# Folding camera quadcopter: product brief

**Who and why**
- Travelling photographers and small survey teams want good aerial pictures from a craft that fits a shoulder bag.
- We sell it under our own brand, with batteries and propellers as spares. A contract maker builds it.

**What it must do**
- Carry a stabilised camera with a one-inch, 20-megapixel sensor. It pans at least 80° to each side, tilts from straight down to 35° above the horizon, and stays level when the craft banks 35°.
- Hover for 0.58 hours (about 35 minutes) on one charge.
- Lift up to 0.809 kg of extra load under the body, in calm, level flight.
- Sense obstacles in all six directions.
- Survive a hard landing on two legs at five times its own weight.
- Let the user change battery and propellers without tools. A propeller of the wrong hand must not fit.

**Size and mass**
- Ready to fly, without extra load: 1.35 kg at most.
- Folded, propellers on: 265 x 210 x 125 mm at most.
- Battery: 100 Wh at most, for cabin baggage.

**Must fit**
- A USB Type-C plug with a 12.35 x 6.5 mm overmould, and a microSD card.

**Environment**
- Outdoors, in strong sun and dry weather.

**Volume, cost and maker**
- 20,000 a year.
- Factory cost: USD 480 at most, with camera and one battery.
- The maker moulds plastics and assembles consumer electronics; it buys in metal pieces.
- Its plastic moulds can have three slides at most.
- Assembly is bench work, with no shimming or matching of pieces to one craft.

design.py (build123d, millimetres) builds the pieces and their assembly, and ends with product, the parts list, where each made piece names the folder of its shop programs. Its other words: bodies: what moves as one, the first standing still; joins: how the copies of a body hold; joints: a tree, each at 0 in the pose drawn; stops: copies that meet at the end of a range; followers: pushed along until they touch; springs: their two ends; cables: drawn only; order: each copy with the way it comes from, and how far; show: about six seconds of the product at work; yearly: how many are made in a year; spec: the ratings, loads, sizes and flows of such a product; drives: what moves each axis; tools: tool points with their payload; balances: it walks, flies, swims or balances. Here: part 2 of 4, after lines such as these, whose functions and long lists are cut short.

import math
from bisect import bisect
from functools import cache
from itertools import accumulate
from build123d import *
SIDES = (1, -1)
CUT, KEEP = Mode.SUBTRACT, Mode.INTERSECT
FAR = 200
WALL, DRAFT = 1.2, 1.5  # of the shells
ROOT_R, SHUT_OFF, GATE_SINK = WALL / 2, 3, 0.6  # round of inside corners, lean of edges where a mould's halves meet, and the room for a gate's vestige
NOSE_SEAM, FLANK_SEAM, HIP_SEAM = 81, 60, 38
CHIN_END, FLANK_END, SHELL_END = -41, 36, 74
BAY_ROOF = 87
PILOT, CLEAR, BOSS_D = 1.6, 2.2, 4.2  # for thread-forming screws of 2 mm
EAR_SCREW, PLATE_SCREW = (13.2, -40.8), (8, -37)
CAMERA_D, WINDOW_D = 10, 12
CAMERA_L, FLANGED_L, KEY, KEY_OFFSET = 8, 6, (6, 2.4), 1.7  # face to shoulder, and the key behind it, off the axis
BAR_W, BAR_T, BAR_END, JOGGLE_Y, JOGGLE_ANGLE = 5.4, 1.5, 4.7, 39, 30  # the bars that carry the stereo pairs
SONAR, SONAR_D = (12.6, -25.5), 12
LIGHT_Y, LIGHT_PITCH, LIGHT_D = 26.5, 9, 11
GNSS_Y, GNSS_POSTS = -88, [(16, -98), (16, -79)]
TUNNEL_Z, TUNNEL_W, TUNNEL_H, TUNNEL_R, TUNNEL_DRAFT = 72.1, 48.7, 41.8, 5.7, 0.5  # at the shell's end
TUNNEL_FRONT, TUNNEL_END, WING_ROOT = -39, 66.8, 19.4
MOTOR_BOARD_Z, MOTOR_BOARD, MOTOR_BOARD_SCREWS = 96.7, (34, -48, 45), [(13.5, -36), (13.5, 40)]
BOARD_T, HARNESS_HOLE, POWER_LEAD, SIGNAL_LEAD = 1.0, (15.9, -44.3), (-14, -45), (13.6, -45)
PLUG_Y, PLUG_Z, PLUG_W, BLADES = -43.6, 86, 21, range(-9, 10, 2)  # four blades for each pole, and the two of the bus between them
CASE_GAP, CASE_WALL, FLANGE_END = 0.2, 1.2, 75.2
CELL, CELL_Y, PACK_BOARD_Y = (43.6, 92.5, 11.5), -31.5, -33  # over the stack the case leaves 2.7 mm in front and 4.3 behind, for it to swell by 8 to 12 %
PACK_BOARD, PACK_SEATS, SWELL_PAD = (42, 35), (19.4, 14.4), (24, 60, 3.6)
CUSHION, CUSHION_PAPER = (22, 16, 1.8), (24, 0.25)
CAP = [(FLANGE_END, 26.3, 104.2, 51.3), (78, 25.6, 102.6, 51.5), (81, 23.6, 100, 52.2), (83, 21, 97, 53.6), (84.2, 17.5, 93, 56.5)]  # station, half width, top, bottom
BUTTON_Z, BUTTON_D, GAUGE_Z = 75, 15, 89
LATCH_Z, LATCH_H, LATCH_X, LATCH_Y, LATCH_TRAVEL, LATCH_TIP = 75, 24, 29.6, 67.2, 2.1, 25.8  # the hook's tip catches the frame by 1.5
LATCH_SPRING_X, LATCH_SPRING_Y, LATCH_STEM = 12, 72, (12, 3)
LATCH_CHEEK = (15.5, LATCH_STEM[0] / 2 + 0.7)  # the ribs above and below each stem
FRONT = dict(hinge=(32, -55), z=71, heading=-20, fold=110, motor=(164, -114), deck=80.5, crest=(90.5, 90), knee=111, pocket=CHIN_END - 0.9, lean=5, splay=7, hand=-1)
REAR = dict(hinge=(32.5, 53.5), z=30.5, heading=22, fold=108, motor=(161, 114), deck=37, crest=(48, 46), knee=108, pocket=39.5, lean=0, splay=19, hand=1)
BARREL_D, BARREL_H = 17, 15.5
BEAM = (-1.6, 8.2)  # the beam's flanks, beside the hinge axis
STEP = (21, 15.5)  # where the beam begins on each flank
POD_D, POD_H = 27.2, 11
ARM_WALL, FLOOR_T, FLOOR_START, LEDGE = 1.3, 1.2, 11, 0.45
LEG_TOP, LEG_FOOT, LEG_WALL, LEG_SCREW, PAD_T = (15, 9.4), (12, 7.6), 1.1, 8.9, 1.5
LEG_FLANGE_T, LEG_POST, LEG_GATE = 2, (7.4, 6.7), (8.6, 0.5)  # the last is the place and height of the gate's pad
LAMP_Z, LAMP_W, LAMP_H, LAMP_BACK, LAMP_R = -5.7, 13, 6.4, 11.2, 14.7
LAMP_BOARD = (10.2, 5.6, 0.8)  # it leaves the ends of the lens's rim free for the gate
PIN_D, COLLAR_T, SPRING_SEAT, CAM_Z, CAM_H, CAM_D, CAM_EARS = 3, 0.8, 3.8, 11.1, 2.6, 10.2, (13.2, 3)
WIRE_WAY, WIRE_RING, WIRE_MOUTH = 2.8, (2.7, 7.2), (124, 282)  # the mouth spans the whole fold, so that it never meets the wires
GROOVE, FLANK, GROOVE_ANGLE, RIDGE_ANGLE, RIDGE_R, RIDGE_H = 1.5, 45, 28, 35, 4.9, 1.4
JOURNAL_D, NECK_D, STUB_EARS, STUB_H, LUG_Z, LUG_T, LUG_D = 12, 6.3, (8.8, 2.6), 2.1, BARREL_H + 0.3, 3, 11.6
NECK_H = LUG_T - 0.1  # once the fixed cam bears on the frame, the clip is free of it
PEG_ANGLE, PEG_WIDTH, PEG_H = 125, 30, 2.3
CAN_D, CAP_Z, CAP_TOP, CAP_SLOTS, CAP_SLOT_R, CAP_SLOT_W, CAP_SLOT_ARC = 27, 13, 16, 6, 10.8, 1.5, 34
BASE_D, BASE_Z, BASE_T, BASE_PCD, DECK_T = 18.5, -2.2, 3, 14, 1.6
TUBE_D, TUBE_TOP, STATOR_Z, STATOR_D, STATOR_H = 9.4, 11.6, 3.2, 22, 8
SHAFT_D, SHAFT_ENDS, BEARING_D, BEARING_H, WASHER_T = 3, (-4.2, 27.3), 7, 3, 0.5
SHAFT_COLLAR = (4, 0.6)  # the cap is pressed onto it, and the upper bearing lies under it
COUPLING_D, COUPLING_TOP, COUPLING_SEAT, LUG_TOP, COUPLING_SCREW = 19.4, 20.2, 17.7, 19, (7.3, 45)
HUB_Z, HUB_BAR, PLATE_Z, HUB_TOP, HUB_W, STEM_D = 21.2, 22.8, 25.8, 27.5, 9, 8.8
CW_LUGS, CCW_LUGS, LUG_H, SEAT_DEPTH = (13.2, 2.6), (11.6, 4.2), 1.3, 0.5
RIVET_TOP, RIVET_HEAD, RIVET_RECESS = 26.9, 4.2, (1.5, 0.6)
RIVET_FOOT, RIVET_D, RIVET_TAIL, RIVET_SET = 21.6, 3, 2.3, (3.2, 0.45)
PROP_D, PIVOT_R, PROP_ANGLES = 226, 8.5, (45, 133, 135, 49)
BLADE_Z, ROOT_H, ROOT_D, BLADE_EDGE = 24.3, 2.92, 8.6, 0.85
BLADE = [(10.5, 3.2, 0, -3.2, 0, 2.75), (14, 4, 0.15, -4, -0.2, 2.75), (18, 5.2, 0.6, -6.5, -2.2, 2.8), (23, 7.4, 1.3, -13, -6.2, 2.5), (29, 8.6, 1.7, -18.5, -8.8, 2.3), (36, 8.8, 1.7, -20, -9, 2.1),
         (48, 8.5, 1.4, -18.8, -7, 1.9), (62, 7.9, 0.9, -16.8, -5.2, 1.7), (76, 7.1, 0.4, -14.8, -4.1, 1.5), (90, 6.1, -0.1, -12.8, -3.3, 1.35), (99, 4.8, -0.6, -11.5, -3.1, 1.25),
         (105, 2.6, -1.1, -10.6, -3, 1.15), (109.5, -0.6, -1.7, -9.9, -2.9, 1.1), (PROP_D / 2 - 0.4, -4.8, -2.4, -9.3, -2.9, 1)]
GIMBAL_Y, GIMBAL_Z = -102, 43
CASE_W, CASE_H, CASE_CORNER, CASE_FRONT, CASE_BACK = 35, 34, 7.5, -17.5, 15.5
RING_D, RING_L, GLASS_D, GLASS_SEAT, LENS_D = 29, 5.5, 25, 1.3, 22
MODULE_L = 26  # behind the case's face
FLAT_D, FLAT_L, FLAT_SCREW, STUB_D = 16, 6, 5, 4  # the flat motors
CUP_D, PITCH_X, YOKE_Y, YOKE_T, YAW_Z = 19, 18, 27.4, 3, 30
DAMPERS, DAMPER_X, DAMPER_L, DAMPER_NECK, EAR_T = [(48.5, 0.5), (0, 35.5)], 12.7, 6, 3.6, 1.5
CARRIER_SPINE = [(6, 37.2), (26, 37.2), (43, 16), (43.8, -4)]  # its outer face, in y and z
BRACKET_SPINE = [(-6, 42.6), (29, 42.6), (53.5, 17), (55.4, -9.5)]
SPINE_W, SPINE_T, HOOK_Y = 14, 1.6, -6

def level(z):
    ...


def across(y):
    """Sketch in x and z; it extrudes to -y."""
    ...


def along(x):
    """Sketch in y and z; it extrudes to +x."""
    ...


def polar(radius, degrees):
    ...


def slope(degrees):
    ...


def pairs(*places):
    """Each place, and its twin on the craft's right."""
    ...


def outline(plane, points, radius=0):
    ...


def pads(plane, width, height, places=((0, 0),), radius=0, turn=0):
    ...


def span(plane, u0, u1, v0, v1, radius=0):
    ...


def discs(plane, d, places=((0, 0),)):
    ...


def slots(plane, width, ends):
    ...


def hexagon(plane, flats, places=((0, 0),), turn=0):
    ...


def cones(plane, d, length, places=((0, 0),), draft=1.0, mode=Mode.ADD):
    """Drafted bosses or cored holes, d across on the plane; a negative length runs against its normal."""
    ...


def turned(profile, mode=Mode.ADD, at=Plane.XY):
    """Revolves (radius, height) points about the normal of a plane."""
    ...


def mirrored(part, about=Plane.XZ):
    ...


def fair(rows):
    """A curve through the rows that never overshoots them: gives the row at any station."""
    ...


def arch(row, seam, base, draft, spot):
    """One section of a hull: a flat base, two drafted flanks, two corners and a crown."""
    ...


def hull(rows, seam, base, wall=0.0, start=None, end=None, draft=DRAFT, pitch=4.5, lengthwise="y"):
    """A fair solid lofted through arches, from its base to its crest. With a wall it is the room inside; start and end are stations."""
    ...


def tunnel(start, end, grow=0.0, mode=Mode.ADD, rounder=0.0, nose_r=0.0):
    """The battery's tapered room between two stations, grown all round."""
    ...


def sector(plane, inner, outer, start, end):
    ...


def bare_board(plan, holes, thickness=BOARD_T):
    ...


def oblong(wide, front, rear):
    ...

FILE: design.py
def make_lamp_board():
    wide, high, thick = LAMP_BOARD
    return bare_board(oblong(wide, -high / 2, high / 2), [], thick)


# ================================================================ battery
def cap_section(row, wall=0.0, shift=0.0):
    y, half, top, bottom = row
    return arch((y + shift, wall - half, half - wall, 84 - (CAP[0][2] - top) / 3, top - wall, 0.56, 0.06), NOSE_SEAM, bottom + wall, DRAFT, lambda s, u, z: (u, s, z))


def cap_hull(wall=0.0):
    """The cap's body, or the room in it."""
    last = len(CAP) - 1
    return Solid.make_loft([cap_section(row, wall * (1 - 0.5 * (k / last) ** 2), -wall * (k / last) ** 2 - bool(wall) * (k == 0) * 0.2) for k, row in enumerate(CAP)])


def latch_ways(mode):
    front, rear, half = 60.4, FLANGE_END + 1, 4.2  # of the hook's slot
    flare = (rear - front) * slope(SHUT_OFF)
    for side in SIDES:
        extrude(outline(along(side * 21), [(front, LATCH_Z - half), (rear, LATCH_Z - half - flare), (rear, LATCH_Z + half + flare), (front, LATCH_Z + half)]), side * 10, mode=mode)
        extrude(span(along(side * 21), FLANGE_END - LATCH_STEM[1] - 0.3, FLANGE_END + 1, LATCH_Z - LATCH_STEM[0] / 2 - 0.15, LATCH_Z + LATCH_STEM[0] / 2 + 0.15), side * 10, mode=mode)
        extrude(span(along(side * 24.2), SHELL_END, FLANGE_END + 1, LATCH_Z - LATCH_H / 2 - 0.3, LATCH_Z + LATCH_H / 2 + 0.3), side * 6, mode=mode)


@cache
def make_battery_case():
    nose = TUNNEL_FRONT + GATE_SINK  # it stops short of the frame by the height of the gate's vestige
    with BuildPart() as case:
        tunnel(nose, SHELL_END + 0.05, -CASE_GAP, nose_r=ROOT_R + CASE_WALL)
        extrude(Face(cap_section(CAP[0])), FLANGE_END - SHELL_END - 0.05, dir=(0, -1, 0))
        tunnel(nose + CASE_WALL, FLANGE_END + 1, -CASE_GAP - CASE_WALL, CUT, nose_r=ROOT_R)
        # seats of the board, window of the socket and ways of the latches
        extrude(pads(across(nose + 0.5), 1.4, 3, pairs(*((PACK_SEATS[0], TUNNEL_Z + side * PACK_SEATS[1]) for side in SIDES))), nose + 0.5 - PACK_BOARD_Y + BOARD_T, taper=1)
        extrude(pads(across(nose - 1), PLUG_W + 0.2, 6.2, [(0, PLUG_Z)]), -3, mode=CUT)
        latch_ways(CUT)
    return case.part


@cache
def make_battery_cap():
    face, mouth_w, mouth_h = CAP[-1][0], *(size / 2 - CASE_GAP - CASE_WALL - 0.1 for size in (TUNNEL_W, TUNNEL_H))
    tongues = [pads(across(FLANGE_END), 1, 3, pairs(*((14.5, TUNNEL_Z + side * (mouth_h - 1.5)) for side in SIDES))), pads(across(FLANGE_END), 3, 1, pairs((mouth_w - 1.5, TUNNEL_Z - 11)))]
    with BuildPart() as cap:
        add(cap_hull())
        add(cap_hull(WALL), mode=CUT)
        with BuildPart(mode=Mode.PRIVATE) as ribs:  # they back and guide the latches, and centre the cap in the case
            for tongue in tongues:
                extrude(tongue, -9, taper=-0.6)
            extrude(pads(across(FLANGE_END), 12, 1, pairs((21, LATCH_Z - 3.5), (21, LATCH_Z + 3.5))), -9, taper=-0.6)
            add(cap_hull(WALL / 2), mode=KEEP)
            for tongue in tongues:
                extrude(tongue, 1, taper=5)
            cheeks = pairs(*((LATCH_CHEEK[0], LATCH_Z + side * LATCH_CHEEK[1]) for side in SIDES))
            extrude(pads(across(FLANGE_END - LATCH_STEM[1]), 5, 1, cheeks), FLANGE_END - LATCH_STEM[1] - face + 0.7, taper=-0.6)
        add(ribs.part)
        cones(across(face + 1), BUTTON_D + 0.1, 3, [(0, BUTTON_Z)], draft=0, mode=CUT)
        extrude(slots(across(face + 1), 1.7, [((-11, GAUGE_Z), (11, GAUGE_Z))]), 3, mode=CUT)
    return cap.part


def make_battery_latch():
    """The left one, about the middle of its height."""
    rear = FLANGE_END - 0.15
    with BuildPart() as latch:
        extrude(span(Plane.XY, 24.2 + LATCH_TRAVEL, LATCH_X, LATCH_Y, rear), LATCH_H / 2, both=True, taper=0.7)
        fillet([edge for edge in latch.edges().filter_by(Axis.X) if abs(edge.center().Z) > 1], 2)
        extrude(span(Plane.XY, LATCH_SPRING_X, 24.8 + LATCH_TRAVEL, rear - LATCH_STEM[1], rear), LATCH_STEM[0] / 2, both=True, taper=0.6)  # stem
        extrude(span(Plane.XY, 21.7, TUNNEL_W / 2 - CASE_GAP - CASE_WALL - 0.1, LATCH_Y, rear - 0.1), 8.5, both=True, taper=0.6)  # stop inside the case
        extrude(outline(Plane.XY, [(22.3, 62.3), (23.8, 62.3), (LATCH_TIP, 64.4), (LATCH_TIP, 64.65), (23.9, 64.65), (23.9, rear - 2), (22.3, rear - 2)]), 4, both=True, taper=0.6)  # hook
        extrude(span(Plane.XY, LATCH_SPRING_X, LATCH_SPRING_X + 1.5, LATCH_SPRING_Y - 3, rear - 1), 3, both=True, taper=0.5)  # spring seat
        cones(along(LATCH_SPRING_X + 0.5), 3.5, -10, [(LATCH_SPRING_Y, 0)], draft=1.5)  # guides the spring
        extrude(pads(along(LATCH_X + 0.1), 1.1, 1.1, [((LATCH_Y + rear) / 2 + 1.1 * i, 1.1 * j) for i in range(-2, 3) for j in range(-8, 9) if (i + j) % 2 == 0], turn=45), -0.5, taper=30, mode=CUT)  # grip
    return latch.part


# ================================================================ arms, about the hinge axis: x along the beam, z from the barrel's floor
def motor_place(arm):
    """The motor's axis in the arm's own frame."""
    reach = Vector(*arm["motor"]) - Vector(*arm["hinge"])
    turned_back = reach.rotate(Axis.Z, -arm["heading"])
    return round(turned_back.X, 1), round(arm["hand"] * turned_back.Y, 1)


def arm_rows(arm):
    (u, v), knee = motor_place(arm), arm["knee"]
    root, crest, deck = arm["crest"][0] - arm["z"], arm["crest"][1] - arm["z"], arm["deck"] - arm["z"]
    low, high = BEAM
    beam = lambda s: root + (crest - root) * max(s - STEP[0], 0) / (knee - STEP[0])
    return [(1.5, -7.4, high - 0.2, root - 4, root, 0.5, 0.05), (6.5, -3.9, high, root - 4, root, 0.65, 0.05), (12, low, high, root - 4, root, 0.8, 0.05),
            *((s, low, high, beam(s) - 4, beam(s), 0.8, 0.05) for s in (STEP[0], 50, 80, knee - 5)),
            (knee + 3, low, high + 0.8, crest - 4.4, crest - 0.8, 0.66, 0.04), (u - 21, low - 0.1, high + 4.5, (crest + deck) / 2 - 3.4, (crest + deck) / 2 - 1, 0.36, 0.03),
            (u - 13, v - 12.1, v + 6.6, deck - 1.4, deck - 0.2, 0.14, 0.02), (u - 5, v - 12.3, v + 11.6, deck - 1.4, deck - 0.4, 0.1, 0.02)]


def neck_plan(z, shift=0.0):
    """Plan of the neck, which ends in a slanted step at the beam."""
    rate = (STEP[1] - STEP[0]) / (BEAM[1] - BEAM[0])
    step = lambda v: STEP[0] + rate * (v - BEAM[0]) + shift
    return outline(level(z), [(-20, -12), (step(-12), -12), (step(12), 12), (-20, 12)])


def under_arm(arm, lift=0.0):
    """All that lies below the arm's underside, raised by lift."""
    with BuildPart() as below:
        extrude(span(level(arm["deck"] - POD_H - arm["z"] + lift), -30, FAR, -50, 50), -40)
        extrude(neck_plan(lift, lift * 1.2), -8, taper=-3)
    return below.part


def arm_hull(arm, wall=0.0, **ends):
    return hull(arm_rows(arm), 0, -14, wall, draft=1, lengthwise="x", **ends)


def base_screws():
    return [polar(BASE_PCD / 2, 120 * k) for k in range(3)]


def pod_plane(arm):
    return Plane((*motor_place(arm), arm["deck"] - arm["z"]))


def lamp_window(pod, start, end, grow=0.0, mode=Mode.ADD):
    """The lamp's tapered opening between two distances from the motor's axis."""
    grow -= (LAMP_R - end) * slope(2)
    face = Plane(pod.origin + Vector(end, 0, LAMP_Z), x_dir=(0, 1, 0), z_dir=(1, 0, 0))
    extrude(pads(face, LAMP_W + 2 * grow, LAMP_H + 2 * grow, radius=1.3 + grow), start - end, taper=2, mode=mode)


def arm_room(arm):
    """The channel from the barrel to the pod."""
    with BuildPart() as room:
        add(arm_hull(arm, ARM_WALL, start=5, end=motor_place(arm)[0] - 6.5))
        extrude(neck_plan(BARREL_H - ARM_WALL, ARM_WALL * 1.2), 8, taper=-8, mode=CUT)
        cones(level(WIRE_WAY), BARREL_D - 2.4, 20, draft=-1, mode=CUT)
        cones(pod_plane(arm).offset(BASE_Z - DECK_T), POD_D - 4.4, 12, draft=-3, mode=CUT)
    return room.part


def pod_room(arm, mode):
    cones(pod_plane(arm).offset(-POD_H), POD_D - 2 * ARM_WALL, POD_H + BASE_Z - DECK_T, draft=0.7, mode=mode)


def wire_way(mode):
    """Under the cartridge: in by the mouth at the barrel's back, round the pin, and straight on into the beam."""
    inner, outer = WIRE_RING
    turned([(inner, 0), (outer, 0), (outer - 0.05, WIRE_WAY), (inner + 0.1, WIRE_WAY)], mode)
    with BuildPart(mode=Mode.PRIVATE) as mouth:
        extrude(sector(Plane.XY, outer - 1, BARREL_D / 2 + 1, *WIRE_MOUTH), WIRE_WAY)
        cones(Plane.XY, 1.6, WIRE_WAY, [polar((BARREL_D / 2 + outer) / 2, angle) for angle in WIRE_MOUTH], draft=0, mode=CUT)  # round jambs
    add(mouth.part, mode=mode)
    with BuildPart(mode=Mode.PRIVATE) as straight:
        extrude(span(Plane.XY, 1.5, 9, 0.5, BEAM[1] - ARM_WALL - 0.1), WIRE_WAY)
        cones(Plane.XY, 2 * outer - 2, WIRE_WAY, draft=0, mode=CUT)  # it starts in the ring, and leaves the pin's boss whole
    add(straight.part, mode=mode)


def floor_bed(arm, gap=0.0):
    """The rebate in the channel's mouth, whose ledge stops the floor."""
    with BuildPart() as bed:
        add(arm_hull(arm, ARM_WALL - LEDGE + gap, start=FLOOR_START + gap, end=motor_place(arm)[0] - 6.5))
        add(under_arm(arm, FLOOR_T), mode=KEEP)
    return bed.part


def arm_core(arm):
    """All the hollows that open downward."""
    with BuildPart() as core:
        add(arm_room(arm))
        add(floor_bed(arm))
        pod_room(arm, Mode.ADD)
        wire_way(Mode.ADD)
    return core.part


def arm_body(arm):
    pod = pod_plane(arm)
    with BuildPart() as body:
        add(arm_hull(arm))
        extrude(neck_plan(BARREL_H), 8, taper=-8, mode=CUT)
        cones(Plane.XY, BARREL_D, BARREL_H, draft=0.6)
        cones(pod.offset(-POD_H), POD_D, POD_H, draft=0.7)
        with BuildPart(mode=Mode.PRIVATE) as rim:
            lamp_window(pod, 10, LAMP_R, 1)
            cones(pod.offset(-POD_H), 2 * LAMP_R - 1.2, POD_H, draft=0, mode=KEEP)
        add(rim.part)
        add(under_arm(arm), mode=CUT)
        add(arm_core(arm), mode=CUT)
        # the pod: seat of the motor, its screws and wires, the leg's bosses and posts, and the lamp
        cones(pod.offset(BASE_Z), BASE_D + 0.2, 3, draft=-1, mode=CUT)
        flange, high = pod.offset(LEG_FLANGE_T - POD_H), POD_H - LEG_FLANGE_T + BASE_Z - DECK_T + 0.4
        cones(flange, BOSS_D - 0.2, high, [(0, side * LEG_SCREW) for side in SIDES], draft=-1)
        cones(flange, 2.2, high, pairs(*((LEG_POST[0], side * LEG_POST[1]) for side in SIDES)), draft=-1)
        cones(pod.offset(-POD_H), PILOT + 0.05, 7, [(0, side * LEG_SCREW) for side in SIDES], draft=0.5, mode=CUT)
        cones(pod, CLEAR, -4.5, base_screws(), draft=0, mode=CUT)
        cones(pod, 7, -4.5, draft=0, mode=CUT)
        extrude(pads(pod.offset(0.5), 5.4, 5, [(-8.8, 0)], 1), -5.2, mode=CUT)
        lamp_window(pod, LAMP_BACK - 1, LAMP_R + 1, mode=CUT)
        # the barrel: cam pocket with its two splines, and the notch for the stop
        cones(level(SPRING_SEAT), CAM_D + 0.05, BARREL_H, draft=-0.5, mode=CUT)
        extrude(pads(level(CAM_Z - 1.6), CAM_EARS[1] + 0.05, CAM_EARS[0] + 0.2, radius=0.4), BARREL_H, taper=-0.5, mode=CUT)
        cones(level(CAM_Z + CAM_H), JOURNAL_D + 0.1, 3, draft=0, mode=CUT)
        cones(Plane.XY, PIN_D + 0.1, SPRING_SEAT, draft=0, mode=CUT)
        extrude(sector(level(BARREL_H - PEG_H), 4.5, 10, PEG_ANGLE - PEG_WIDTH / 2, PEG_ANGLE + PEG_WIDTH / 2 + arm["fold"]), 3, mode=CUT)
    return body.part


def arm_floor(arm):
    with BuildPart() as floor:
        add(floor_bed(arm, 0.05))
        add(under_arm(arm), mode=CUT)
        cones(pod_plane(arm).offset(-POD_H - 1), POD_D - 2 * ARM_WALL, 5, draft=0, mode=CUT)
    return floor.part


@cache
def make_front_right_arm():
    return arm_body(FRONT)


def make_front_left_arm():
    return mirrored(make_front_right_arm())


@cache
def make_rear_left_arm():
    return arm_body(REAR)


def make_rear_right_arm():
    return mirrored(make_rear_left_arm())


@cache
def make_front_right_floor():
    return arm_floor(FRONT)


def make_front_left_floor():
    return mirrored(make_front_right_floor())


@cache
def make_rear_left_floor():
    return arm_floor(REAR)


def make_rear_right_floor():
    return mirrored(make_rear_left_floor())


def leg_length(arm):
    """From the pod's underside to the pad, along the leg."""
    lean = math.radians(arm["lean"])
    return (arm["deck"] - POD_H - (LEG_FOOT[0] / 2 - 0.5) * math.sin(lean)) / math.cos(lean) - PAD_T


def leg_sections(arm, wall, top, foot):
    sizes = lambda z: [a + (a - b) * z / leg_length(arm) - 2 * wall for a, b in zip(LEG_TOP, LEG_FOOT)]
    return [pads(level(z), *sizes(z), radius=sizes(z)[1] / 2 - 0.8) for z in (top, foot)]


def leg_flange(arm):
    return Plane(Rot(0, -arm["lean"], 0))


def leg(arm):
    """Along its own axis, from the pod's underside down."""
    flange, length = leg_flange(arm), leg_length(arm)
    with BuildPart() as part:
        loft(leg_sections(arm, 0, 1, -length))
        cones(flange.offset(0.5), 30, 4, draft=0, mode=CUT)
        cones(flange, POD_D - 2 * ARM_WALL - 0.3, LEG_FLANGE_T, draft=1)
        cones(flange.offset(LEG_FLANGE_T), 2.4, LEG_GATE[1], [(LEG_GATE[0], 0)], draft=10)
        loft(leg_sections(arm, LEG_WALL, 4, -length - 1), mode=CUT)
        cones(flange, CLEAR + 0.1, LEG_FLANGE_T, [(0, side * LEG_SCREW) for side in SIDES], draft=0, mode=CUT)
    return part.part


def make_front_leg():
    return leg(FRONT)


def make_rear_leg():
    return leg(REAR)


def make_foot_pad():
    long, wide = LEG_FOOT
    with BuildPart() as pad:
        extrude(pads(Plane.XY, long, wide, radius=wide / 2 - 0.8), -PAD_T)
        chamfer(pad.edges().group_by(Axis.Z)[0], 0.5)
        extrude(pads(Plane.XY, long - 2 * LEG_WALL + 0.3, wide - 2 * LEG_WALL + 0.3, radius=wide / 2 - LEG_WALL - 0.65), 3.5)
        chamfer(pad.edges().group_by(Axis.Z)[-1], 0.5)
    return pad.part

def make_lamp_lens():
    """About the motor's axis, at the pod's deck."""
    with BuildPart() as lens:
        lamp_window(Plane.XY, LAMP_BACK, LAMP_R + 1, -0.03)
        cones(level(-POD_H), 2 * LAMP_R, POD_H, draft=0, mode=KEEP)
        with BuildPart(mode=Mode.PRIVATE) as hollow:
            extrude(pads(along(LAMP_BACK), LAMP_W - 2.4, LAMP_H - 2.3, [(0, LAMP_Z)], 0.5), 4, taper=1)
            cones(level(-POD_H), 2 * LAMP_R - 2.3, POD_H, draft=0, mode=KEEP)
        add(hollow.part, mode=CUT)
    return lens.part


# ================================================================ hinge cartridge
PIN_PROFILE = [(0, -2.9), (PIN_D / 2 - 0.3, -2.9), (PIN_D / 2, -2.6), (PIN_D / 2, -COLLAR_T), (2.7, -COLLAR_T), (2.7, 0), (PIN_D / 2, 0), (PIN_D / 2, 20.1), (PIN_D / 2 - 0.3, 20.4), (0, 20.4)]
CLIP_GROOVE, CLIP_T, PIN_GROOVE_Z, SHAFT_GROOVE_Z = 2.3, 0.6, LUG_Z + LUG_T - 0.05, BASE_Z - WASHER_T - 0.65


def clip_groove(z):
    turned([(CLIP_GROOVE / 2, z), (3, z), (3, z + CLIP_T + 0.05), (CLIP_GROOVE / 2, z + CLIP_T + 0.05)], CUT)


def make_hinge_pin():
    with BuildPart() as pin:
        turned(PIN_PROFILE)
        clip_groove(PIN_GROOVE_Z)
    return pin.part


def vee(turn, z, high):
    """Section of a cam's ridge or groove, with its point at z."""
    mouth = 0.3 + high / slope(FLANK)
    return outline(Plane((0, 0, 0), x_dir=(*polar(1, turn + 90), 0), z_dir=(*polar(1, turn), 0)), [(-0.3, z), (0.3, z), (mouth, z + high), (-mouth, z + high)])


def make_sliding_cam():
    """Its two ears slide in the barrel's splines, further out than the ridge bears, so that it can't bind; either way round is right."""
    with BuildPart() as cam:
        cones(level(CAM_Z), CAM_D, CAM_H, draft=0)
        extrude(pads(level(CAM_Z), CAM_EARS[1], CAM_EARS[0], radius=0.5), CAM_H)
        chamfer(cam.edges().group_by(Axis.Z)[0], 0.3)
        for side in SIDES:
            extrude(vee(side * GROOVE_ANGLE, CAM_Z + CAM_H - GROOVE, 2), 8, both=True, mode=CUT)
        cones(level(CAM_Z), PIN_D + 0.1, CAM_H, draft=0, mode=CUT)
    return cam.part


def make_fixed_cam():
    """At rest its ridge lies 7 degrees up a groove's flank, 1.2 of which go in play, so that the arm is pressed against its stop.
    It lets go at 0.5 N m greased and 0.9 dry; rotor and headwind give 0.23. The clip on its neck closes the cartridge before the arm meets the frame."""
    tip = CAM_Z + CAM_H - GROOVE + RIDGE_R * math.sin(math.radians(RIDGE_ANGLE - GROOVE_ANGLE)) * slope(FLANK)
    with BuildPart() as cam:
        extrude(pads(level(LUG_Z), *STUB_EARS, radius=0.5), STUB_H)
        chamfer(cam.edges().group_by(Axis.Z)[-1], 0.3)
        cones(level(LUG_Z), NECK_D, NECK_H, draft=0)
        chamfer(cam.edges().sort_by(Axis.Z)[-1], 0.3)
        cones(level(tip + RIDGE_H), JOURNAL_D, LUG_Z - tip - RIDGE_H, draft=0)
        extrude(vee(0, tip, RIDGE_H), RIDGE_R, both=True)
        cones(level(tip - 1), PIN_D + 0.05, 9, draft=-0.3, mode=CUT)
    return cam.part


# Springs: wire, outer diameter, active coils, free length, fitted length
HINGE_SPRING = (1.2, 9.4, 2, 10.5, CAM_Z - SPRING_SEAT)
PROP_SPRING = (0.6, 6, 3, 8.5, HUB_Z - CAP_TOP)
LATCH_SPRING = (0.5, 4.8, 10, 31, 2 * LATCH_SPRING_X)


def coil(wire, outer, coils, free, fitted):
    with BuildPart() as spring:
        turned([(outer / 2 - wire, 0), (outer / 2, 0), (outer / 2, fitted), (outer / 2 - wire, fitted)])
    return spring.part


def make_hinge_spring():
    return coil(*HINGE_SPRING)


def make_propeller_spring():
    return coil(*PROP_SPRING)


def make_latch_spring():
    return coil(*LATCH_SPRING)


# ================================================================ motor, about its axis, from the pod's deck
CAP_SPIGOT, CAP_HOLLOW, CAP_CEILING, CAP_HUB, CAP_FACE = 25.2, 22.4, 13.6, 4.8, 22.4
CAP_FOOT = TUBE_TOP + SHAFT_COLLAR[1]
BASE_STEP, BASE_WAIST = 10.6, 6.2
NIPPLE_D, NIPPLE_TOP = 4.88, CAP_TOP + 0.8  # the propeller spring's end coil grips it
SHAFT_GRIP, SHAFT_PLAY, SEAT_GRIP = 0.02, 0.04, 0.01  # shaft in the cap and in the propeller, bearings in their seats


def make_motor_base():
    flange, seat = BASE_Z + BASE_T, (BEARING_D - SEAT_GRIP) / 2
    with BuildPart() as base:
        turned([(seat + 0.2, BASE_Z), (BASE_D / 2 - 0.3, BASE_Z), (BASE_D / 2, BASE_Z + 0.3), (BASE_D / 2, flange), (BASE_STEP / 2, flange), (BASE_STEP / 2, STATOR_Z), (TUBE_D / 2, STATOR_Z),
                (TUBE_D / 2, TUBE_TOP - 0.3), (TUBE_D / 2 - 0.3, TUBE_TOP), (seat + 0.2, TUBE_TOP), (seat, TUBE_TOP - 0.2), (seat, TUBE_TOP - BEARING_H), (BASE_WAIST / 2, TUBE_TOP - BEARING_H),
                (BASE_WAIST / 2, BASE_Z + BEARING_H), (seat, BASE_Z + BEARING_H), (seat, BASE_Z + 0.2)])
        cones(level(BASE_Z), 2, BASE_T, base_screws(), draft=0, mode=CUT)
    return base.part


def coupling_screws():
    return [polar(COUPLING_SCREW[0], COUPLING_SCREW[1] + 180 * k) for k in range(2)]


def cap_slots():
    """Start and end of each cooling slot, in degrees."""
    return [(360 / CAP_SLOTS * k + 15 - CAP_SLOT_ARC / 2, 360 / CAP_SLOTS * k + 15 + CAP_SLOT_ARC / 2) for k in range(CAP_SLOTS)]


def make_motor_cap():
    with BuildPart() as cap:
        turned([(SHAFT_D / 2 + 0.3, CAP_FOOT), (CAP_HUB / 2, CAP_FOOT), (CAP_HUB / 2, CAP_CEILING), (CAP_HOLLOW / 2, CAP_CEILING), (CAP_HOLLOW / 2, CAP_Z - 1), (CAP_SPIGOT / 2, CAP_Z - 1), (CAP_SPIGOT / 2, CAP_Z),
                (CAN_D / 2, CAP_Z), (CAN_D / 2, CAP_TOP - (CAN_D - CAP_FACE) / 2), (CAP_FACE / 2, CAP_TOP), (NIPPLE_D / 2, CAP_TOP),
                (NIPPLE_D / 2, NIPPLE_TOP - 0.2), (NIPPLE_D / 2 - 0.2, NIPPLE_TOP), (SHAFT_D / 2, NIPPLE_TOP), (SHAFT_D / 2, CAP_FOOT + 0.3)])
        with BuildSketch(level(TUBE_TOP)):
            for start, end in cap_slots():
                SlotArc(Edge.make_circle(CAP_SLOT_R, start_angle=start, end_angle=end), CAP_SLOT_W)
        extrude(amount=6, mode=CUT)
        cones(level(CAP_TOP), 1.6, -3, coupling_screws(), draft=0, mode=CUT)
    return cap.part


def make_motor_shaft():
    (foot, top), radius = SHAFT_ENDS, SHAFT_D / 2
    tight, free = radius + SHAFT_GRIP / 2, radius - SHAFT_PLAY / 2
    with BuildPart() as shaft:
        turned([(0, foot), (radius - 0.3, foot), (radius, foot + 0.3), (radius, TUBE_TOP), (SHAFT_COLLAR[0] / 2, TUBE_TOP), (SHAFT_COLLAR[0] / 2, CAP_FOOT),
                (tight, CAP_FOOT), (tight, CAP_TOP), (free, CAP_TOP + 0.1), (free, top - 0.3), (radius - 0.3, top), (0, top)])
        clip_groove(SHAFT_GROOVE_Z)
    return shaft.part


# ================================================================ propeller, about its axis, with the blades along x
def bayonet(lugs):
    """The hub's lugs go in along y and turn a quarter under a level roof, into seats along x. From any part turn the propeller's drag (0.04 N m in a hover, against 0.035 of friction) takes them home."""
    reach, half, roof = lugs[0] / 2 + 0.15, lugs[1] / 2, LUG_TOP - SEAT_DEPTH
    with BuildPart() as coupling:
        cones(level(CAP_TOP), COUPLING_D, COUPLING_TOP - CAP_TOP, draft=2)
        chamfer(coupling.edges().sort_by(Axis.Z)[-1], 0.8)
        with BuildPart(mode=Mode.PRIVATE) as ways:
            for turn in (0, 180):
                extrude(sector(Plane(Rot(0, 0, turn)).offset(CAP_TOP), 3, reach + 1, -90, 0), roof - CAP_TOP)
            extrude(pads(level(CAP_TOP), 20, 2 * half + 0.2), LUG_TOP - CAP_TOP)
            extrude(pads(level(CAP_TOP), 2 * half + 0.4, 20), 5)
            cones(level(CAP_TOP), 2 * reach, 5, draft=0, mode=KEEP)
            cones(level(CAP_TOP), STEM_D + 0.3, 5, draft=0)
        add(ways.part, mode=CUT)
        for turn in (0, 180):
            extrude(slots(Plane(Rot(0, 0, turn)).offset(COUPLING_SEAT), 3.5, [(coupling_screws()[0], polar(12, COUPLING_SCREW[1]))]), 4, mode=CUT)
        cones(level(CAP_TOP), 1.8, 2, coupling_screws(), draft=0, mode=CUT)
    return coupling.part


def make_clockwise_coupling():
    return bayonet(CW_LUGS)


def make_anticlockwise_coupling():
    return mirrored(bayonet(CCW_LUGS))


def hub_bar(z):
    return slots(level(z), HUB_W, [((-PIVOT_R, 0), (PIVOT_R, 0))])


def propeller_hub(lugs):
    with BuildPart() as hub:
        cones(level(LUG_TOP - LUG_H), lugs[0], LUG_H, draft=0)
        extrude(pads(level(LUG_TOP - LUG_H), 20, lugs[1]), LUG_H, mode=KEEP)
        cones(level(LUG_TOP - LUG_H), STEM_D, HUB_Z - LUG_TOP + LUG_H, draft=0)
        cones(level(HUB_Z), 14.5, 1.1, draft=0)
        extrude(hub_bar(HUB_Z), HUB_BAR - HUB_Z)
        cones(level(HUB_BAR), 7.8, PLATE_Z - HUB_BAR, draft=1)
        cones(level(HUB_Z), PROP_SPRING[1] + 0.3, -4, draft=-1, mode=CUT)
        cones(level(HUB_Z), SHAFT_D + 0.05, 5, draft=-0.5, mode=CUT)
        cones(level(HUB_Z), RIVET_TAIL + 0.05, 2, pairs((PIVOT_R, 0)), draft=0, mode=CUT)
        cones(level(RIVET_FOOT), RIVET_SET[0] + 0.5, -1, pairs((PIVOT_R, 0)), draft=0, mode=CUT)
    return hub.part


def make_propeller_hub():
    """For the clockwise propellers."""
    return propeller_hub(CW_LUGS)


def make_anticlockwise_hub():
    return propeller_hub(CCW_LUGS)


def make_hub_plate():
    with BuildPart() as plate:
        extrude(hub_bar(PLATE_Z), HUB_TOP - PLATE_Z)
        fillet(plate.edges().group_by(Axis.Z)[-1], 0.6)
        extrude(slots(level(HUB_TOP), HUB_W - 2.4, [((-PIVOT_R, 0), (PIVOT_R, 0))]), -0.25, taper=20, mode=CUT)  # sunk face
        cones(level(PLATE_Z), SHAFT_D + 0.1, 2, draft=0, mode=CUT)
        cones(level(PLATE_Z), RIVET_D + 0.05, 2, pairs((PIVOT_R, 0)), draft=0, mode=CUT)
        cones(level(RIVET_TOP), RIVET_HEAD + 0.2, 1, pairs((PIVOT_R, 0)), draft=0, mode=CUT)
    return plate.part


RIVET_PROFILE = [(RIVET_TAIL / 2, HUB_BAR), (RIVET_D / 2, HUB_BAR), (RIVET_D / 2, RIVET_TOP), (RIVET_HEAD / 2, RIVET_TOP), (RIVET_HEAD / 2, HUB_TOP - 0.1), (RIVET_HEAD / 2 - 0.4, HUB_TOP + 0.2), (0, HUB_TOP + 0.3)]


def rivet_recess():
    flats, deep = RIVET_RECESS
    extrude(hexagon(level(RIVET_PROFILE[-1][1]), flats), -deep, mode=CUT)


def make_blade_rivet():
    """As set. Its shoulder stands on the hub, so that setting it can't clamp the blade."""
    wide, high = RIVET_SET
    with BuildPart() as rivet:
        turned([(0, RIVET_FOOT - high), (wide / 2, RIVET_FOOT - high), (wide / 2, RIVET_FOOT), (RIVET_TAIL / 2, RIVET_FOOT), *RIVET_PROFILE])
        rivet_recess()
    return rivet.part


# ================================================================ propeller blade, about its pivot
def blade_stations():
    row_at = fair(BLADE)
    radii = [10.5, 13, 15.5, 18, 20.5, 23, 26, 29.5, 34, 40, 47, 55, 63, 71, 79, 87, 94, 100, 104.5, 108, 110.5, BLADE[-1][0]]
    return [row_at(r) for r in radii]


def camber(row):
    """Control points of the mean line of one blade section, from the leading edge back."""
    r, lead, lead_z, trail, trail_z, _ = row
    bow = 0.05 * max(lead - trail - 8, 0)
    return [Vector(r - PIVOT_R, lead + (trail - lead) * t, lead_z + (trail_z - lead_z) * t + bow * k) for t, k in ((0, 0), (0.03, 0.15), (0.35, 1.7), (0.7, 0.9), (1, 0))]


def aerofoil(row):
    mean, swell = camber(row), (row[5] - BLADE_EDGE) / 2
    upper, lower = ([p + Vector(0, 0, way * (BLADE_EDGE / 2 + swell * k)) for p, k in zip(mean, (0, 1.15, 1.5, 0.7, 0))] for way in SIDES)
    return Wire([Edge.make_bezier(*upper), Edge.make_line(upper[-1], lower[-1]), Edge.make_bezier(*reversed(lower)), Edge.make_line(lower[0], upper[0])])


@cache
def make_blade_ccw():
    with BuildPart() as blade:
        add(Solid.make_loft([aerofoil(row) for row in blade_stations()]))
        cones(level(-ROOT_H / 2), ROOT_D, ROOT_H, draft=0)
        Hole((RIVET_D + 0.15) / 2)
    return blade.part


def make_blade_cw():
    return mirrored(make_blade_ccw())


# ================================================================ gimbal, about the point where its axes meet
ROLL_Y = YOKE_Y + YOKE_T  # face of the roll motor's rotor
CUP_END = ROLL_Y + FLAT_L + 2.3
YAW_UNDER = YAW_Z - 2.4
FLAT_SCREWS = [(-FLAT_SCREW, 0), (FLAT_SCREW, 0)]
IDLER_D, IDLER_H, YOKE_HOLE, YOKE_HOLE_D = 9, 4, 11, 2.2
FLAT_ROTOR_L, PITCH_SEAT, PITCH_WAIST = 3.7, FLAT_D + 0.08, FLAT_D - 0.55  # the pitch stator stops on a shoulder, and finds its line with the idler in its glue gap
MODULE_BOARD = (24, 22)  # across, and its depth behind the case's face
PITCH_BORES = STUB_D + 0.03, STUB_D - 0.02  # the motor's stub is bonded in, the idler pin pressed
DAMPER_OUT = DAMPER_X + DAMPER_L
BRACKET_SCREWS = pairs((EAR_SCREW[0], EAR_SCREW[1] - GIMBAL_Y))
FLAT_CLEAR, HEAD_ROOM, FLEX_HOLE = 1.8, 3.5, 3
# The stops lie a degree or two beyond the ranges, and keep the cable from being wound up
YAW_STOP, DOWEL_D, PITCH_STOP, PITCH_SLOT_W = (130, 144), 2, (6.9, 135), 2.5  # degrees from the rear; the dowel's radius and angle


def inner_face(spine, depth=SPINE_T):
    """A line that lies depth inside a spine's outer face."""
    normals = [Vector(b[1] - a[1], a[0] - b[0]).normalized() for a, b in zip(spine, spine[1:])]
    mitres = [normals[0], *((a + b) / (1 + a.dot(b)) for a, b in zip(normals, normals[1:])), normals[-1]]
    return [(y + depth * n.X, z + depth * n.Y) for (y, z), n in zip(spine, mitres)]


def spine_section(spine, x=0):
    inner = inner_face(spine)
    return outline(along(x), spine + [(inner[-1][0], spine[-1][1]), *inner[-2::-1]])


def spine_foot(spine, top):
    """Section of the cross bar at a spine's lower end."""
    (y0, z0), (y1, z1) = spine[-2:]
    y = y1 + (y0 - y1) * (top - z1) / (z0 - z1)
    return outline(along(0), [(y1, z1), (y, top), (y - SPINE_T, top), (y1 - SPINE_T, z1)])


def ear(x, y, z, radius, root):
    """An eye for a damper in the plane x, with the outline of its root."""
    with BuildSketch(along(x)) as sketch:
        with Locations((y, z)):
            Circle(radius)
        Polygon(*root, align=None)
    return sketch.sketch


def bracket_casting():
    (rear_y, rear_z), (front_y, front_z) = DAMPERS
    roof, (foot_y, foot_z), hook = BRACKET_SPINE[0][1], BRACKET_SPINE[-1], BAY_ROOF + WALL + 0.05 - GIMBAL_Z
    with BuildPart() as bracket:
        extrude(spine_section(BRACKET_SPINE), SPINE_W / 2, both=True)
        extrude(pads(level(foot_z), SPINE_W, FAR), 60, taper=1, mode=KEEP)
        extrude(spine_foot(BRACKET_SPINE, rear_z + 2), EAR_SCREW[0] + 3.3, both=True)
        extrude(pads(level(roof), 2 * (DAMPER_OUT + EAR_T), 8.4, [(0, front_y)]), -SPINE_T)
        for side, (x, ear_y) in zip(SIDES, BRACKET_SCREWS):
            extrude(span(level(foot_z), x - 3.3, x + 3.3, foot_y - 1, ear_y), EAR_T)
            cones(level(foot_z), 6.6, EAR_T, [(x, ear_y)], draft=0)
            extrude(ear(side * DAMPER_X, rear_y, rear_z, 3.6, [(rear_y, rear_z - 3.6), (foot_y - 1.5, rear_z - 4), (foot_y - 1.5, rear_z + 2), (rear_y, rear_z + 3.6)]), -side * (EAR_T + 0.2))
            extrude(ear(side * (DAMPER_OUT + EAR_T), front_y, front_z, 3.9, [(front_y - 3.9, front_z), (front_y + 3.9, front_z), (front_y + 4.2, roof - 1), (front_y - 4.2, roof - 1)]), -side * (EAR_T + 0.3))
        extrude(pads(level(front_z - 5), 2 * (DAMPER_OUT + 5 * slope(2)), 11, [(0, front_y)]), roof - SPINE_T - front_z + 5, taper=2, mode=CUT)
        extrude(span(level(rear_z - 5), EAR_T - DAMPER_X - 0.15, DAMPER_X - EAR_T + 0.15, rear_y - 5, rear_y + 4.3), 9, taper=2, mode=CUT)
        # the hook that lies on the bay's roof
        extrude(outline(along(0), [(HOOK_Y, roof - SPINE_T), (HOOK_Y + 2, roof - SPINE_T), (HOOK_Y + 1.6, hook + 1.3), (HOOK_Y - 1.6, hook + 1.3), (HOOK_Y - 1.6, hook), (HOOK_Y - 0.1, hook)]), 4, both=True)
        extrude(discs(along(0), DAMPER_NECK, DAMPERS), 25, both=True, mode=CUT)
    return bracket.part


def make_gimbal_bracket():
    with BuildPart() as bracket:
        add(bracket_casting())
        cones(level(BRACKET_SPINE[-1][1]), CLEAR, EAR_T, BRACKET_SCREWS, draft=0, mode=CUT)
    return bracket.part


def make_gimbal_carrier():
    (rear_y, rear_z), (front_y, front_z) = DAMPERS
    top, (foot_y, foot_z) = CARRIER_SPINE[0][1], CARRIER_SPINE[-1]
    with BuildPart() as carrier:
        cones(level(top), CUP_D, YAW_Z + 0.3 - top)
        extrude(spine_section(CARRIER_SPINE), SPINE_W / 2, both=True)
        extrude(spine_foot(CARRIER_SPINE, rear_z + 4.3), DAMPER_OUT + EAR_T, both=True)
        for side in SIDES:
            extrude(ear(side * DAMPER_OUT, rear_y, rear_z, 4.3, [(foot_y - 1, foot_z), (rear_y, rear_z - 4.3), (rear_y, rear_z + 4.3), (foot_y - 1, rear_z + 4.3)]), side * EAR_T)
            extrude(span(level(front_z - 4), side * 7, side * DAMPER_X, front_y - 4.7, front_y + 4.7), top - front_z + 4)
            cones(along(side * DAMPER_X), 7, -side * EAR_T, [DAMPERS[1]], draft=0)
            extrude(span(level(front_z + 4), side * (CUP_D / 2 + 0.05), side * (DAMPER_X - EAR_T), front_y - 3.3, front_y + 3.3), -9, mode=CUT)
            extrude(discs(along(side * (DAMPER_X - EAR_T - 0.2)), DAMPER_NECK, DAMPERS), side * 14, mode=CUT)
            ends = sorted(90 + side * angle for angle in YAW_STOP)
            extrude(sector(level(top), 8.8, 11.3, ends[0] - 1, ends[1] + 1), YAW_Z + 0.3 - top, taper=0.6)
            extrude(sector(level(YAW_Z + 0.3), 9.6, 11.1, *ends), -2)
        cones(level(YAW_Z), FLAT_D + 0.25, FLAT_L, draft=0.8, mode=CUT)
        cones(level(top), FLAT_CLEAR, -2, FLAT_SCREWS, draft=0, mode=CUT)
        cones(level(top), FLEX_HOLE, -2, draft=0, mode=CUT)
    return carrier.part


def make_damper():
    """Along z from the face that bears on the inner ear."""
    neck, head, end = DAMPER_NECK / 2, 2.8, DAMPER_L + EAR_T
    ribs = [(3.2, 0), (3.75, 0.6), (3.75, 1.9), (2.7, 2.7), (2.7, 3.3), (3.75, 4.1), (3.75, 5.4), (3.2, DAMPER_L)]
    with BuildPart() as damper:
        turned([(0, -EAR_T - 1.2), (head - 0.8, -EAR_T - 1.2), (head, -EAR_T - 0.4), (head, -EAR_T), (neck, -EAR_T), (neck, 0), *ribs,
                (neck, DAMPER_L), (neck, end), (head, end), (head, end + 0.4), (head - 0.8, end + 1.2), (0, end + 1.2)])
        fillet([edge for edge in damper.edges().filter_by(GeomType.CIRCLE) if edge.radius > 3.7], 0.8)
    return damper.part


YAW_SPINE = [(ROLL_Y + 4.8, 7.5), (ROLL_Y + 4.1, 14.6), (13.5, YAW_Z), (6, YAW_Z), (6, YAW_UNDER), (12, YAW_UNDER), (ROLL_Y + 0.3, 13.6), (ROLL_Y + 0.3, 7.5)]


def yaw_arm_casting():
    with BuildPart() as arm:
        extrude(outline(along(0), YAW_SPINE), 6, both=True)
        extrude(outline(across(0), [(-5.3, 7), (5.3, 7), (4.6, YAW_Z + 1), (-4.6, YAW_Z + 1)]), 50, both=True, mode=KEEP)
        cones(level(YAW_UNDER), CUP_D - 0.6, YAW_Z - YAW_UNDER, draft=0)
        turned([(0, ROLL_Y + 0.3), (CUP_D / 2, ROLL_Y + 0.3), (CUP_D / 2, CUP_END - 1), (CUP_D / 2 - 0.6, CUP_END - 0.1), (0, CUP_END)], at=Plane((0, 0, 0), x_dir=(0, 0, -1), z_dir=(0, 1, 0)))
        extrude(pads(across(ROLL_Y + 0.5), 4.8, 2.8, [(0, 11.1)]), 2.4, taper=2)  # stop of the yoke
        cones(across(ROLL_Y + FLAT_L), FLAT_D + 0.1, FLAT_L, draft=-2, mode=CUT)
        cones(across(ROLL_Y + FLAT_L + 1), HEAD_ROOM, -3, FLAT_SCREWS, draft=-3, mode=CUT)
        cones(level(YAW_Z - 1), HEAD_ROOM, -3, FLAT_SCREWS, draft=-3, mode=CUT)
    return arm.part


def make_yaw_arm():
    with BuildPart() as arm:
        add(yaw_arm_casting())
        # holes for the motors' screws, pilots and the cable
        cones(across(ROLL_Y + FLAT_L), FLAT_CLEAR, -3, FLAT_SCREWS, draft=0, mode=CUT)
        cones(across(ROLL_Y + FLAT_L), FLEX_HOLE, -3, draft=0, mode=CUT)
        cones(level(YAW_Z), FLAT_CLEAR, -3, FLAT_SCREWS, draft=0, mode=CUT)
        cones(level(YAW_Z), STUB_D + 0.05, -3, draft=0, mode=CUT)
    return arm.part


def yoke_casting():
    inner, outer = PITCH_X + 1.2, PITCH_X + 4.6

    def fork(z):
        t = abs(z) * slope(DRAFT)
        half = [(11.5 + 0.4 * t, YOKE_Y + t), (inner + t, 20 + 0.4 * t), (inner + t, 5), (outer - t, 5), (outer - t, 21.4 - 0.4 * t), (13 - 0.4 * t, ROLL_Y - t)]
        return outline(level(z), half + [(-x, y) for x, y in reversed(half)])
    with BuildPart() as yoke:
        loft([fork(-5), fork(0), fork(5)], ruled=True)
        cones(across(ROLL_Y), CUP_D - 0.6, YOKE_T, draft=0)
        for side in SIDES:
            cones(along(side * (PITCH_X + FLAT_L)), CUP_D - 0.4, -side * (FLAT_L + 0.3), draft=0)
            extrude(span(along(side * (outer - 0.4)), 0, YOKE_HOLE, -0.6, 0.6), side * 2, mode=CUT)  # cable way
        gap = [(PITCH_X + abs(z) * slope(DRAFT), z) for z in (-11, 0, 11)]
        extrude(outline(across(0), gap + [(-x, z) for x, z in reversed(gap)]), 11, both=True, mode=CUT)
        cones(along(PITCH_X + FLAT_L), FLAT_D - 1, -FLAT_L, draft=3, mode=CUT)
        cones(along(-PITCH_X - FLAT_L), IDLER_D - 2.5, FLAT_L, draft=3, mode=CUT)
        cones(across(ROLL_Y - 1), HEAD_ROOM, YOKE_T, FLAT_SCREWS, draft=-3, mode=CUT)
    return yoke.part


def make_yoke():
    with BuildPart() as yoke:
        add(yoke_casting())
        cones(along(-CASE_W), YOKE_HOLE_D, 2 * CASE_W, [(YOKE_HOLE, 0)], draft=0, mode=CUT)
        # seat of the pitch motor on the left; seat of the idler bearing and slot of the stop on the right
        cones(along(PITCH_X), PITCH_WAIST, FLAT_L, draft=0, mode=CUT)
        cones(along(PITCH_X + FLAT_ROTOR_L), PITCH_SEAT, FLAT_L, draft=0, mode=CUT)
        cones(along(-PITCH_X), IDLER_D - 1.5, -FLAT_L, draft=0, mode=CUT)
        cones(along(-PITCH_X - 1), IDLER_D - SEAT_GRIP, -FLAT_L, draft=0, mode=CUT)
        with BuildSketch(along(-PITCH_X)):
            SlotArc(Edge.make_circle(PITCH_STOP[0], start_angle=90, end_angle=270), PITCH_SLOT_W)
        extrude(amount=-FLAT_L, mode=CUT)
        cones(across(ROLL_Y), FLAT_CLEAR, YOKE_T, FLAT_SCREWS, draft=0, mode=CUT)
        cones(across(ROLL_Y), STUB_D + 0.05, YOKE_T, draft=0, mode=CUT)
    return yoke.part


def make_pitch_cap():
    with BuildPart() as cap:
        cones(Plane.XY, CUP_D - 0.4, 2.2, draft=2)
        chamfer(cap.edges().sort_by(Axis.Z)[-1], 0.8)
        cones(Plane.XY, FLAT_D - 1, 1.1, draft=5, mode=CUT)
    return cap.part


def octagon(y, shrink=0.0):
    w, h, c = CASE_W / 2 - shrink, CASE_H / 2 - shrink, CASE_CORNER - 0.586 * shrink
    half = [(w - c, -h), (w, c - h), (w, h - c), (w - c, h)]
    return outline(across(y), half + [(-x, z) for x, z in reversed(half)], 4 - shrink)


def case_casting():
    with BuildPart() as case:
        loft([octagon(CASE_FRONT, 1.6), octagon(CASE_FRONT + 1.3, 0.35), octagon(0), octagon(CASE_BACK, 0.3)], ruled=True)
        loft([octagon(CASE_FRONT + 1.5, 2.1), octagon(CASE_BACK, 1.4)], mode=CUT)
        cones(across(CASE_FRONT), LENS_D + 0.1, -2, draft=0, mode=CUT)
        # four ribs guide the module's square board and keep its sensor level
        wide, depth = MODULE_BOARD
        ribs = pairs(*((5.5, side * (wide / 2 + 2.45)) for side in SIDES))
        with BuildPart(mode=Mode.PRIVATE) as guides:
            extrude(pads(across(CASE_FRONT + MODULE_L), 1.1, 4.7, ribs), MODULE_L - depth + 3, taper=-1)
            extrude(pads(across(CASE_FRONT + depth - 3), 1.35, 4.95, ribs), depth - 4, taper=-1.2)
            loft([octagon(CASE_FRONT, 1.2), octagon(CASE_BACK, 0.8)], mode=KEEP)
        add(guides.part)
    return case.part


def make_camera_case():
    with BuildPart() as case:
        add(case_casting())
        for side, bore in zip(SIDES, PITCH_BORES):
            cones(along(0), bore, side * CASE_W, draft=0, mode=CUT)
        cones(along(0), DOWEL_D - 0.02, -CASE_W, [polar(*PITCH_STOP)], draft=0, mode=CUT)
    return case.part


def make_camera_back():
    """Of zinc: it balances the lens about the pitch axis, and its rim takes the image board's heat through paste."""
    with BuildPart() as back:
        loft([octagon(CASE_BACK, 0.3), octagon(CASE_BACK + 0.6, 0.35), octagon(CASE_BACK + 2, 1.7)], ruled=True)
        loft([octagon(CASE_BACK - 1.4, 1.5), octagon(CASE_BACK, 1.43)])
        loft([octagon(CASE_BACK - 1.4, 2.6), octagon(CASE_BACK + 0.7, 2.8)], mode=CUT)
        rim = CASE_BACK + 0.7 - (CASE_FRONT + MODULE_L + 0.2)
        extrude(pads(across(CASE_BACK + 0.7), 23, 23, radius=5), rim, taper=1.5)
        extrude(pads(across(CASE_BACK + 0.7), 14.5, 14.5, radius=2), rim, taper=-1.5, mode=CUT)
    return back.part


def make_lens_ring():
    """Along z from the case's face; its band is knurled."""
    with BuildPart() as ring:
        turned([(LENS_D / 2 + 0.05, 0), (RING_D / 2, 0), (RING_D / 2, RING_L - 0.7), (RING_D / 2 - 0.7, RING_L), (GLASS_D / 2 + 0.03, RING_L), (GLASS_D / 2 + 0.03, RING_L - GLASS_SEAT), (LENS_D / 2 + 0.05, RING_L - GLASS_SEAT)])
    return ring.part


IDLER_PIN, IDLER_FLARE, IDLER_SLEEVE = (7.3, 5.4, 1.0, 2.2), 0.8, 7.6  # shank, head and its height, bore


def make_idler_pin():
    """Along z from its tip; the camera's lead runs through it, and starts its bend of R 2.4 in the flared mouth."""
    long, head, high, bore = IDLER_PIN
    with BuildPart() as pin:
        turned([(bore / 2, 0), (STUB_D / 2 - 0.3, 0), (STUB_D / 2, 0.3), (STUB_D / 2, long), (head / 2, long), (head / 2, long + high), (bore / 2 + IDLER_FLARE, long + high), (bore / 2, long + high - IDLER_FLARE)])
    return pin.part


# ================================================================ bought parts
def pan_screw(d, length, head, high, point):
    with BuildPart() as screw:
        turned([(0, -length), (d / 2 - min(point, 0.8), -length), (d / 2, point - length), (d / 2, 0), (head / 2, 0), (head / 2, 0.5 * high), (0.33 * head, high), (0, high)])
        for turn in (0, 90):
            extrude(pads(level(high), d, 0.25 * d, turn=turn), -0.55 * high, mode=CUT)
    return screw.part


def tapping_screw(length):
    return pan_screw(2, length, 3.8, 1.66, 1.6)


def make_flush_screw():
    """Countersunk and thread-forming, 2 x 10, with a six-lobe recess."""
    with BuildPart() as screw:
        turned([(0, -10), (0.6, -10), (1, -9.2), (1, -1.15), (1.9, -0.25), (1.9, 0), (0, 0)])
        for turn in (0, 60, 120):
            extrude(pads(Plane.XY, 1.8, 0.6, radius=0.25, turn=turn), -0.7, mode=CUT)
    return screw.part


def make_clip():
    with BuildPart() as clip:
        turned([(CLIP_GROOVE / 2, 0), (3, 0), (3, CLIP_T), (CLIP_GROOVE / 2, CLIP_T)])
        extrude(outline(Plane.XY, [(0, -0.97), (1, -0.97), (3.2, -1.3), (3.2, 1.3), (1, 0.97), (0, 0.97)]), CLIP_T, mode=CUT)
    return clip.part


def make_dowel():
    with BuildPart() as dowel:
        cones(Plane.XY, DOWEL_D, 5, draft=0)
        chamfer(dowel.edges().filter_by(GeomType.CIRCLE), DOWEL_D / 10)
    return dowel.part


def ring(inner, outer, high):
    with BuildPart() as part:
        turned([(inner / 2, 0), (outer / 2, 0), (outer / 2, high), (inner / 2, high)])
    return part.part


def outer_race(inner, outer, high):
    """With its balls and shields."""
    land = (inner + outer) / 4 + 0.2
    with BuildPart() as race:
        turned([(outer / 2, 0), (outer / 2, high), (land, high), (land, high - 0.3), (inner / 2 + 0.05, high - 0.3), (inner / 2 + 0.05, 0.3), (land, 0.3), (land, 0)])
    return race.part


def make_stator():
    """Twelve wound teeth."""
    with BuildPart() as stator:
        with BuildSketch(level(STATOR_Z)):
            Circle(STATOR_D / 2)
            with PolarLocations(STATOR_D / 2, 12, 15):
                Rectangle(9, 1.1, mode=CUT)
        extrude(amount=STATOR_H)
        with BuildSketch(level(STATOR_Z - 1.8)):
            with PolarLocations(8.1, 12):
                RectangleRounded(3.8, 2.8, 0.9)
        extrude(amount=STATOR_H + 3.6)
        cones(level(STATOR_Z), TUBE_D + 0.03, STATOR_H, draft=0, mode=CUT)
    return stator.part


def make_magnet_ring():
    """A steel can with fourteen magnets."""
    with BuildPart() as can:
        turned([(CAP_SPIGOT / 2 + 0.015, 0.6), (CAN_D / 2, 0.6), (CAN_D / 2, CAP_Z), (CAP_SPIGOT / 2 + 0.015, CAP_Z)])
        with BuildSketch(level(STATOR_Z - 0.4)):
            with PolarLocations(STATOR_D / 2 + 1.1, 14):
                Rectangle(1.6, 4.2)
        extrude(amount=STATOR_H + 0.8)
    return can.part


def make_flat_rotor():
    """Of a gimbal motor; its face lies on z = 0, its hollow stub below."""
    with BuildPart() as rotor:
        turned([(1.1, -2.3), (STUB_D / 2 - 0.3, -2.3), (STUB_D / 2, -2), (STUB_D / 2, 0), (FLAT_D / 2 - 0.4, 0), (FLAT_D / 2 - 0.4, 3.5), (6.4, 3.5), (6.4, 2.3), (1.6, 2.3), (1.6, 5.6), (1.1, 5.6)])
        cones(Plane.XY, 1.6, 2.3, FLAT_SCREWS, draft=0, mode=CUT)
    return rotor.part


def make_flat_stator():
    with BuildPart() as stator:
        turned([(1.63, 2.35), (3, 2.35), (3, 2.55), (6.2, 2.55), (6.2, FLAT_ROTOR_L), (FLAT_D / 2, FLAT_ROTOR_L), (FLAT_D / 2, FLAT_L), (1.63, FLAT_L)])
        cones(level(FLAT_L), 1.6, -2.6, FLAT_SCREWS, draft=0, mode=CUT)
    return stator.part


def vision_camera(window, length):
    """Its face lies on z = 0; the key behind its shoulder sets the image's rows along x."""
    body = CAMERA_D / 2
    flange = [(window / 2, -0.6), (window / 2, 0)] if window > CAMERA_D else []
    with BuildPart() as camera:
        turned([(0, -length), (body, -length), (body, -0.6 if flange else 0), *flange, (3.2, 0), (2.2, -0.6), (1.5, -0.6), (0.8, -0.3), (0, -0.2)])
        extrude(pads(level(-length), *KEY, [(0, -KEY_OFFSET)], 0.5), -BAR_T)
        chamfer(camera.edges().group_by(Axis.Z)[0], 0.3)
    return camera.part

def make_sonar():
    with BuildPart() as sonar:
        turned([(0, -6.5), (SONAR_D / 2, -6.5), (SONAR_D / 2, -0.5), (SONAR_D / 2 - 0.5, 0), (4, 0), (4, -0.5), (0, -0.5)])
        extrude(pads(level(-0.5), 0.7, 0.7, [(1.1 * i, 1.1 * j) for i in range(-3, 4) for j in range(-3, 4) if i * i + j * j < 10]), -0.5, mode=CUT)
    return sonar.part


def make_landing_light():
    ends = [(0, -LIGHT_PITCH / 2), (0, LIGHT_PITCH / 2)]
    with BuildPart() as light:
        extrude(slots(Plane.XY, LIGHT_D, [ends]), 5)
        cones(Plane.XY, 8, 1.6, ends, draft=50, mode=CUT)
    return light.part


def slab(wide, long, high, radius=0):
    with BuildPart() as part:
        extrude(pads(Plane.XY, wide, long, radius=radius), high)
    return part.part


def make_fan():
    with BuildPart() as fan:
        extrude(pads(Plane.XY, 25, 25, radius=3), 6)
        cones(level(0.8), 22, 4.4, draft=0, mode=CUT)
        cones(level(5), 16, 1, draft=0, mode=CUT)
        extrude(span(level(0.8), -9, 9, 0, 13), 4.4, mode=CUT)
        cones(level(0.8), 10, 4, draft=0)
        with BuildSketch(level(0.8)):
            with PolarLocations(7.4, 13):
                Rectangle(5.8, 0.5, rotation=20)
        extrude(amount=3.8)
    return fan.part


def make_satellite_receiver():
    """Board and ceramic patch, about the board's underside."""
    posts = [(x, y - GNSS_Y) for x, y in pairs(*GNSS_POSTS)]
    with BuildPart() as receiver:
        extrude(pads(Plane.XY, 39, 27, radius=3), 1)
        extrude(pads(level(1), 24, 24, radius=2), 4)
        cones(Plane.XY, 3.6, 1, posts, draft=0, mode=CUT)
    return receiver.part


def make_grommet():
    with BuildPart() as grommet:
        turned([(1, 0), (2.6, 0), (2.6, 1.6), (1.8, 1.6), (1.8, 2.6), (2.6, 2.6), (2.6, 3.8), (1, 3.8)])
    return grommet.part


def make_battery_plug():
    with BuildPart() as plug:
        extrude(span(level(PLUG_Z - 2.5), -PLUG_W / 2, PLUG_W / 2, PLUG_Y - 2.5, PLUG_Y + 2.5), MOTOR_BOARD_Z - PLUG_Z + 2.5)
        extrude(pads(across(PLUG_Y + 2.5), 0.6, 4, [(x, PLUG_Z) for x in BLADES]), -6)
    return plug.part


def make_battery_socket():
    with BuildPart() as socket:
        extrude(pads(across(PACK_BOARD_Y - BOARD_T), PLUG_W, 6, [(0, PLUG_Z)]), 4.8)
        extrude(pads(across(PLUG_Y + 8.8), 0.6, 4.4, [(x, PLUG_Z) for x in BLADES]), 5, mode=CUT)
    return socket.part


def make_cell():
    wide, long, thick = CELL
    with BuildPart() as cell:
        extrude(pads(across(0), wide, thick, [(0, thick / 2)], 3.6), -long)
    return cell.part


def make_cell_cushion():
    """As it sits, squeezed between the stack and the board. Its paper backing runs on between the top cell and the socket's tails."""
    wide, long, high = CUSHION
    with BuildPart() as cushion:
        extrude(pads(Plane.XY, wide, long), high)
        extrude(span(Plane.XY, -wide / 2, wide / 2, -long / 2, CUSHION_PAPER[0] - long / 2), CUSHION_PAPER[1])
    return cushion.part


def make_swelling_pad():
    """As it sits, squeezed between the stack and the case's sloping roof."""
    wide, long, high = SWELL_PAD
    wedge = long * slope(TUNNEL_DRAFT)
    with BuildPart() as pad:
        extrude(outline(along(0), [(-long / 2, 0), (long / 2, 0), (long / 2, high + wedge), (-long / 2, high - wedge)]), wide / 2, both=True)
    return pad.part
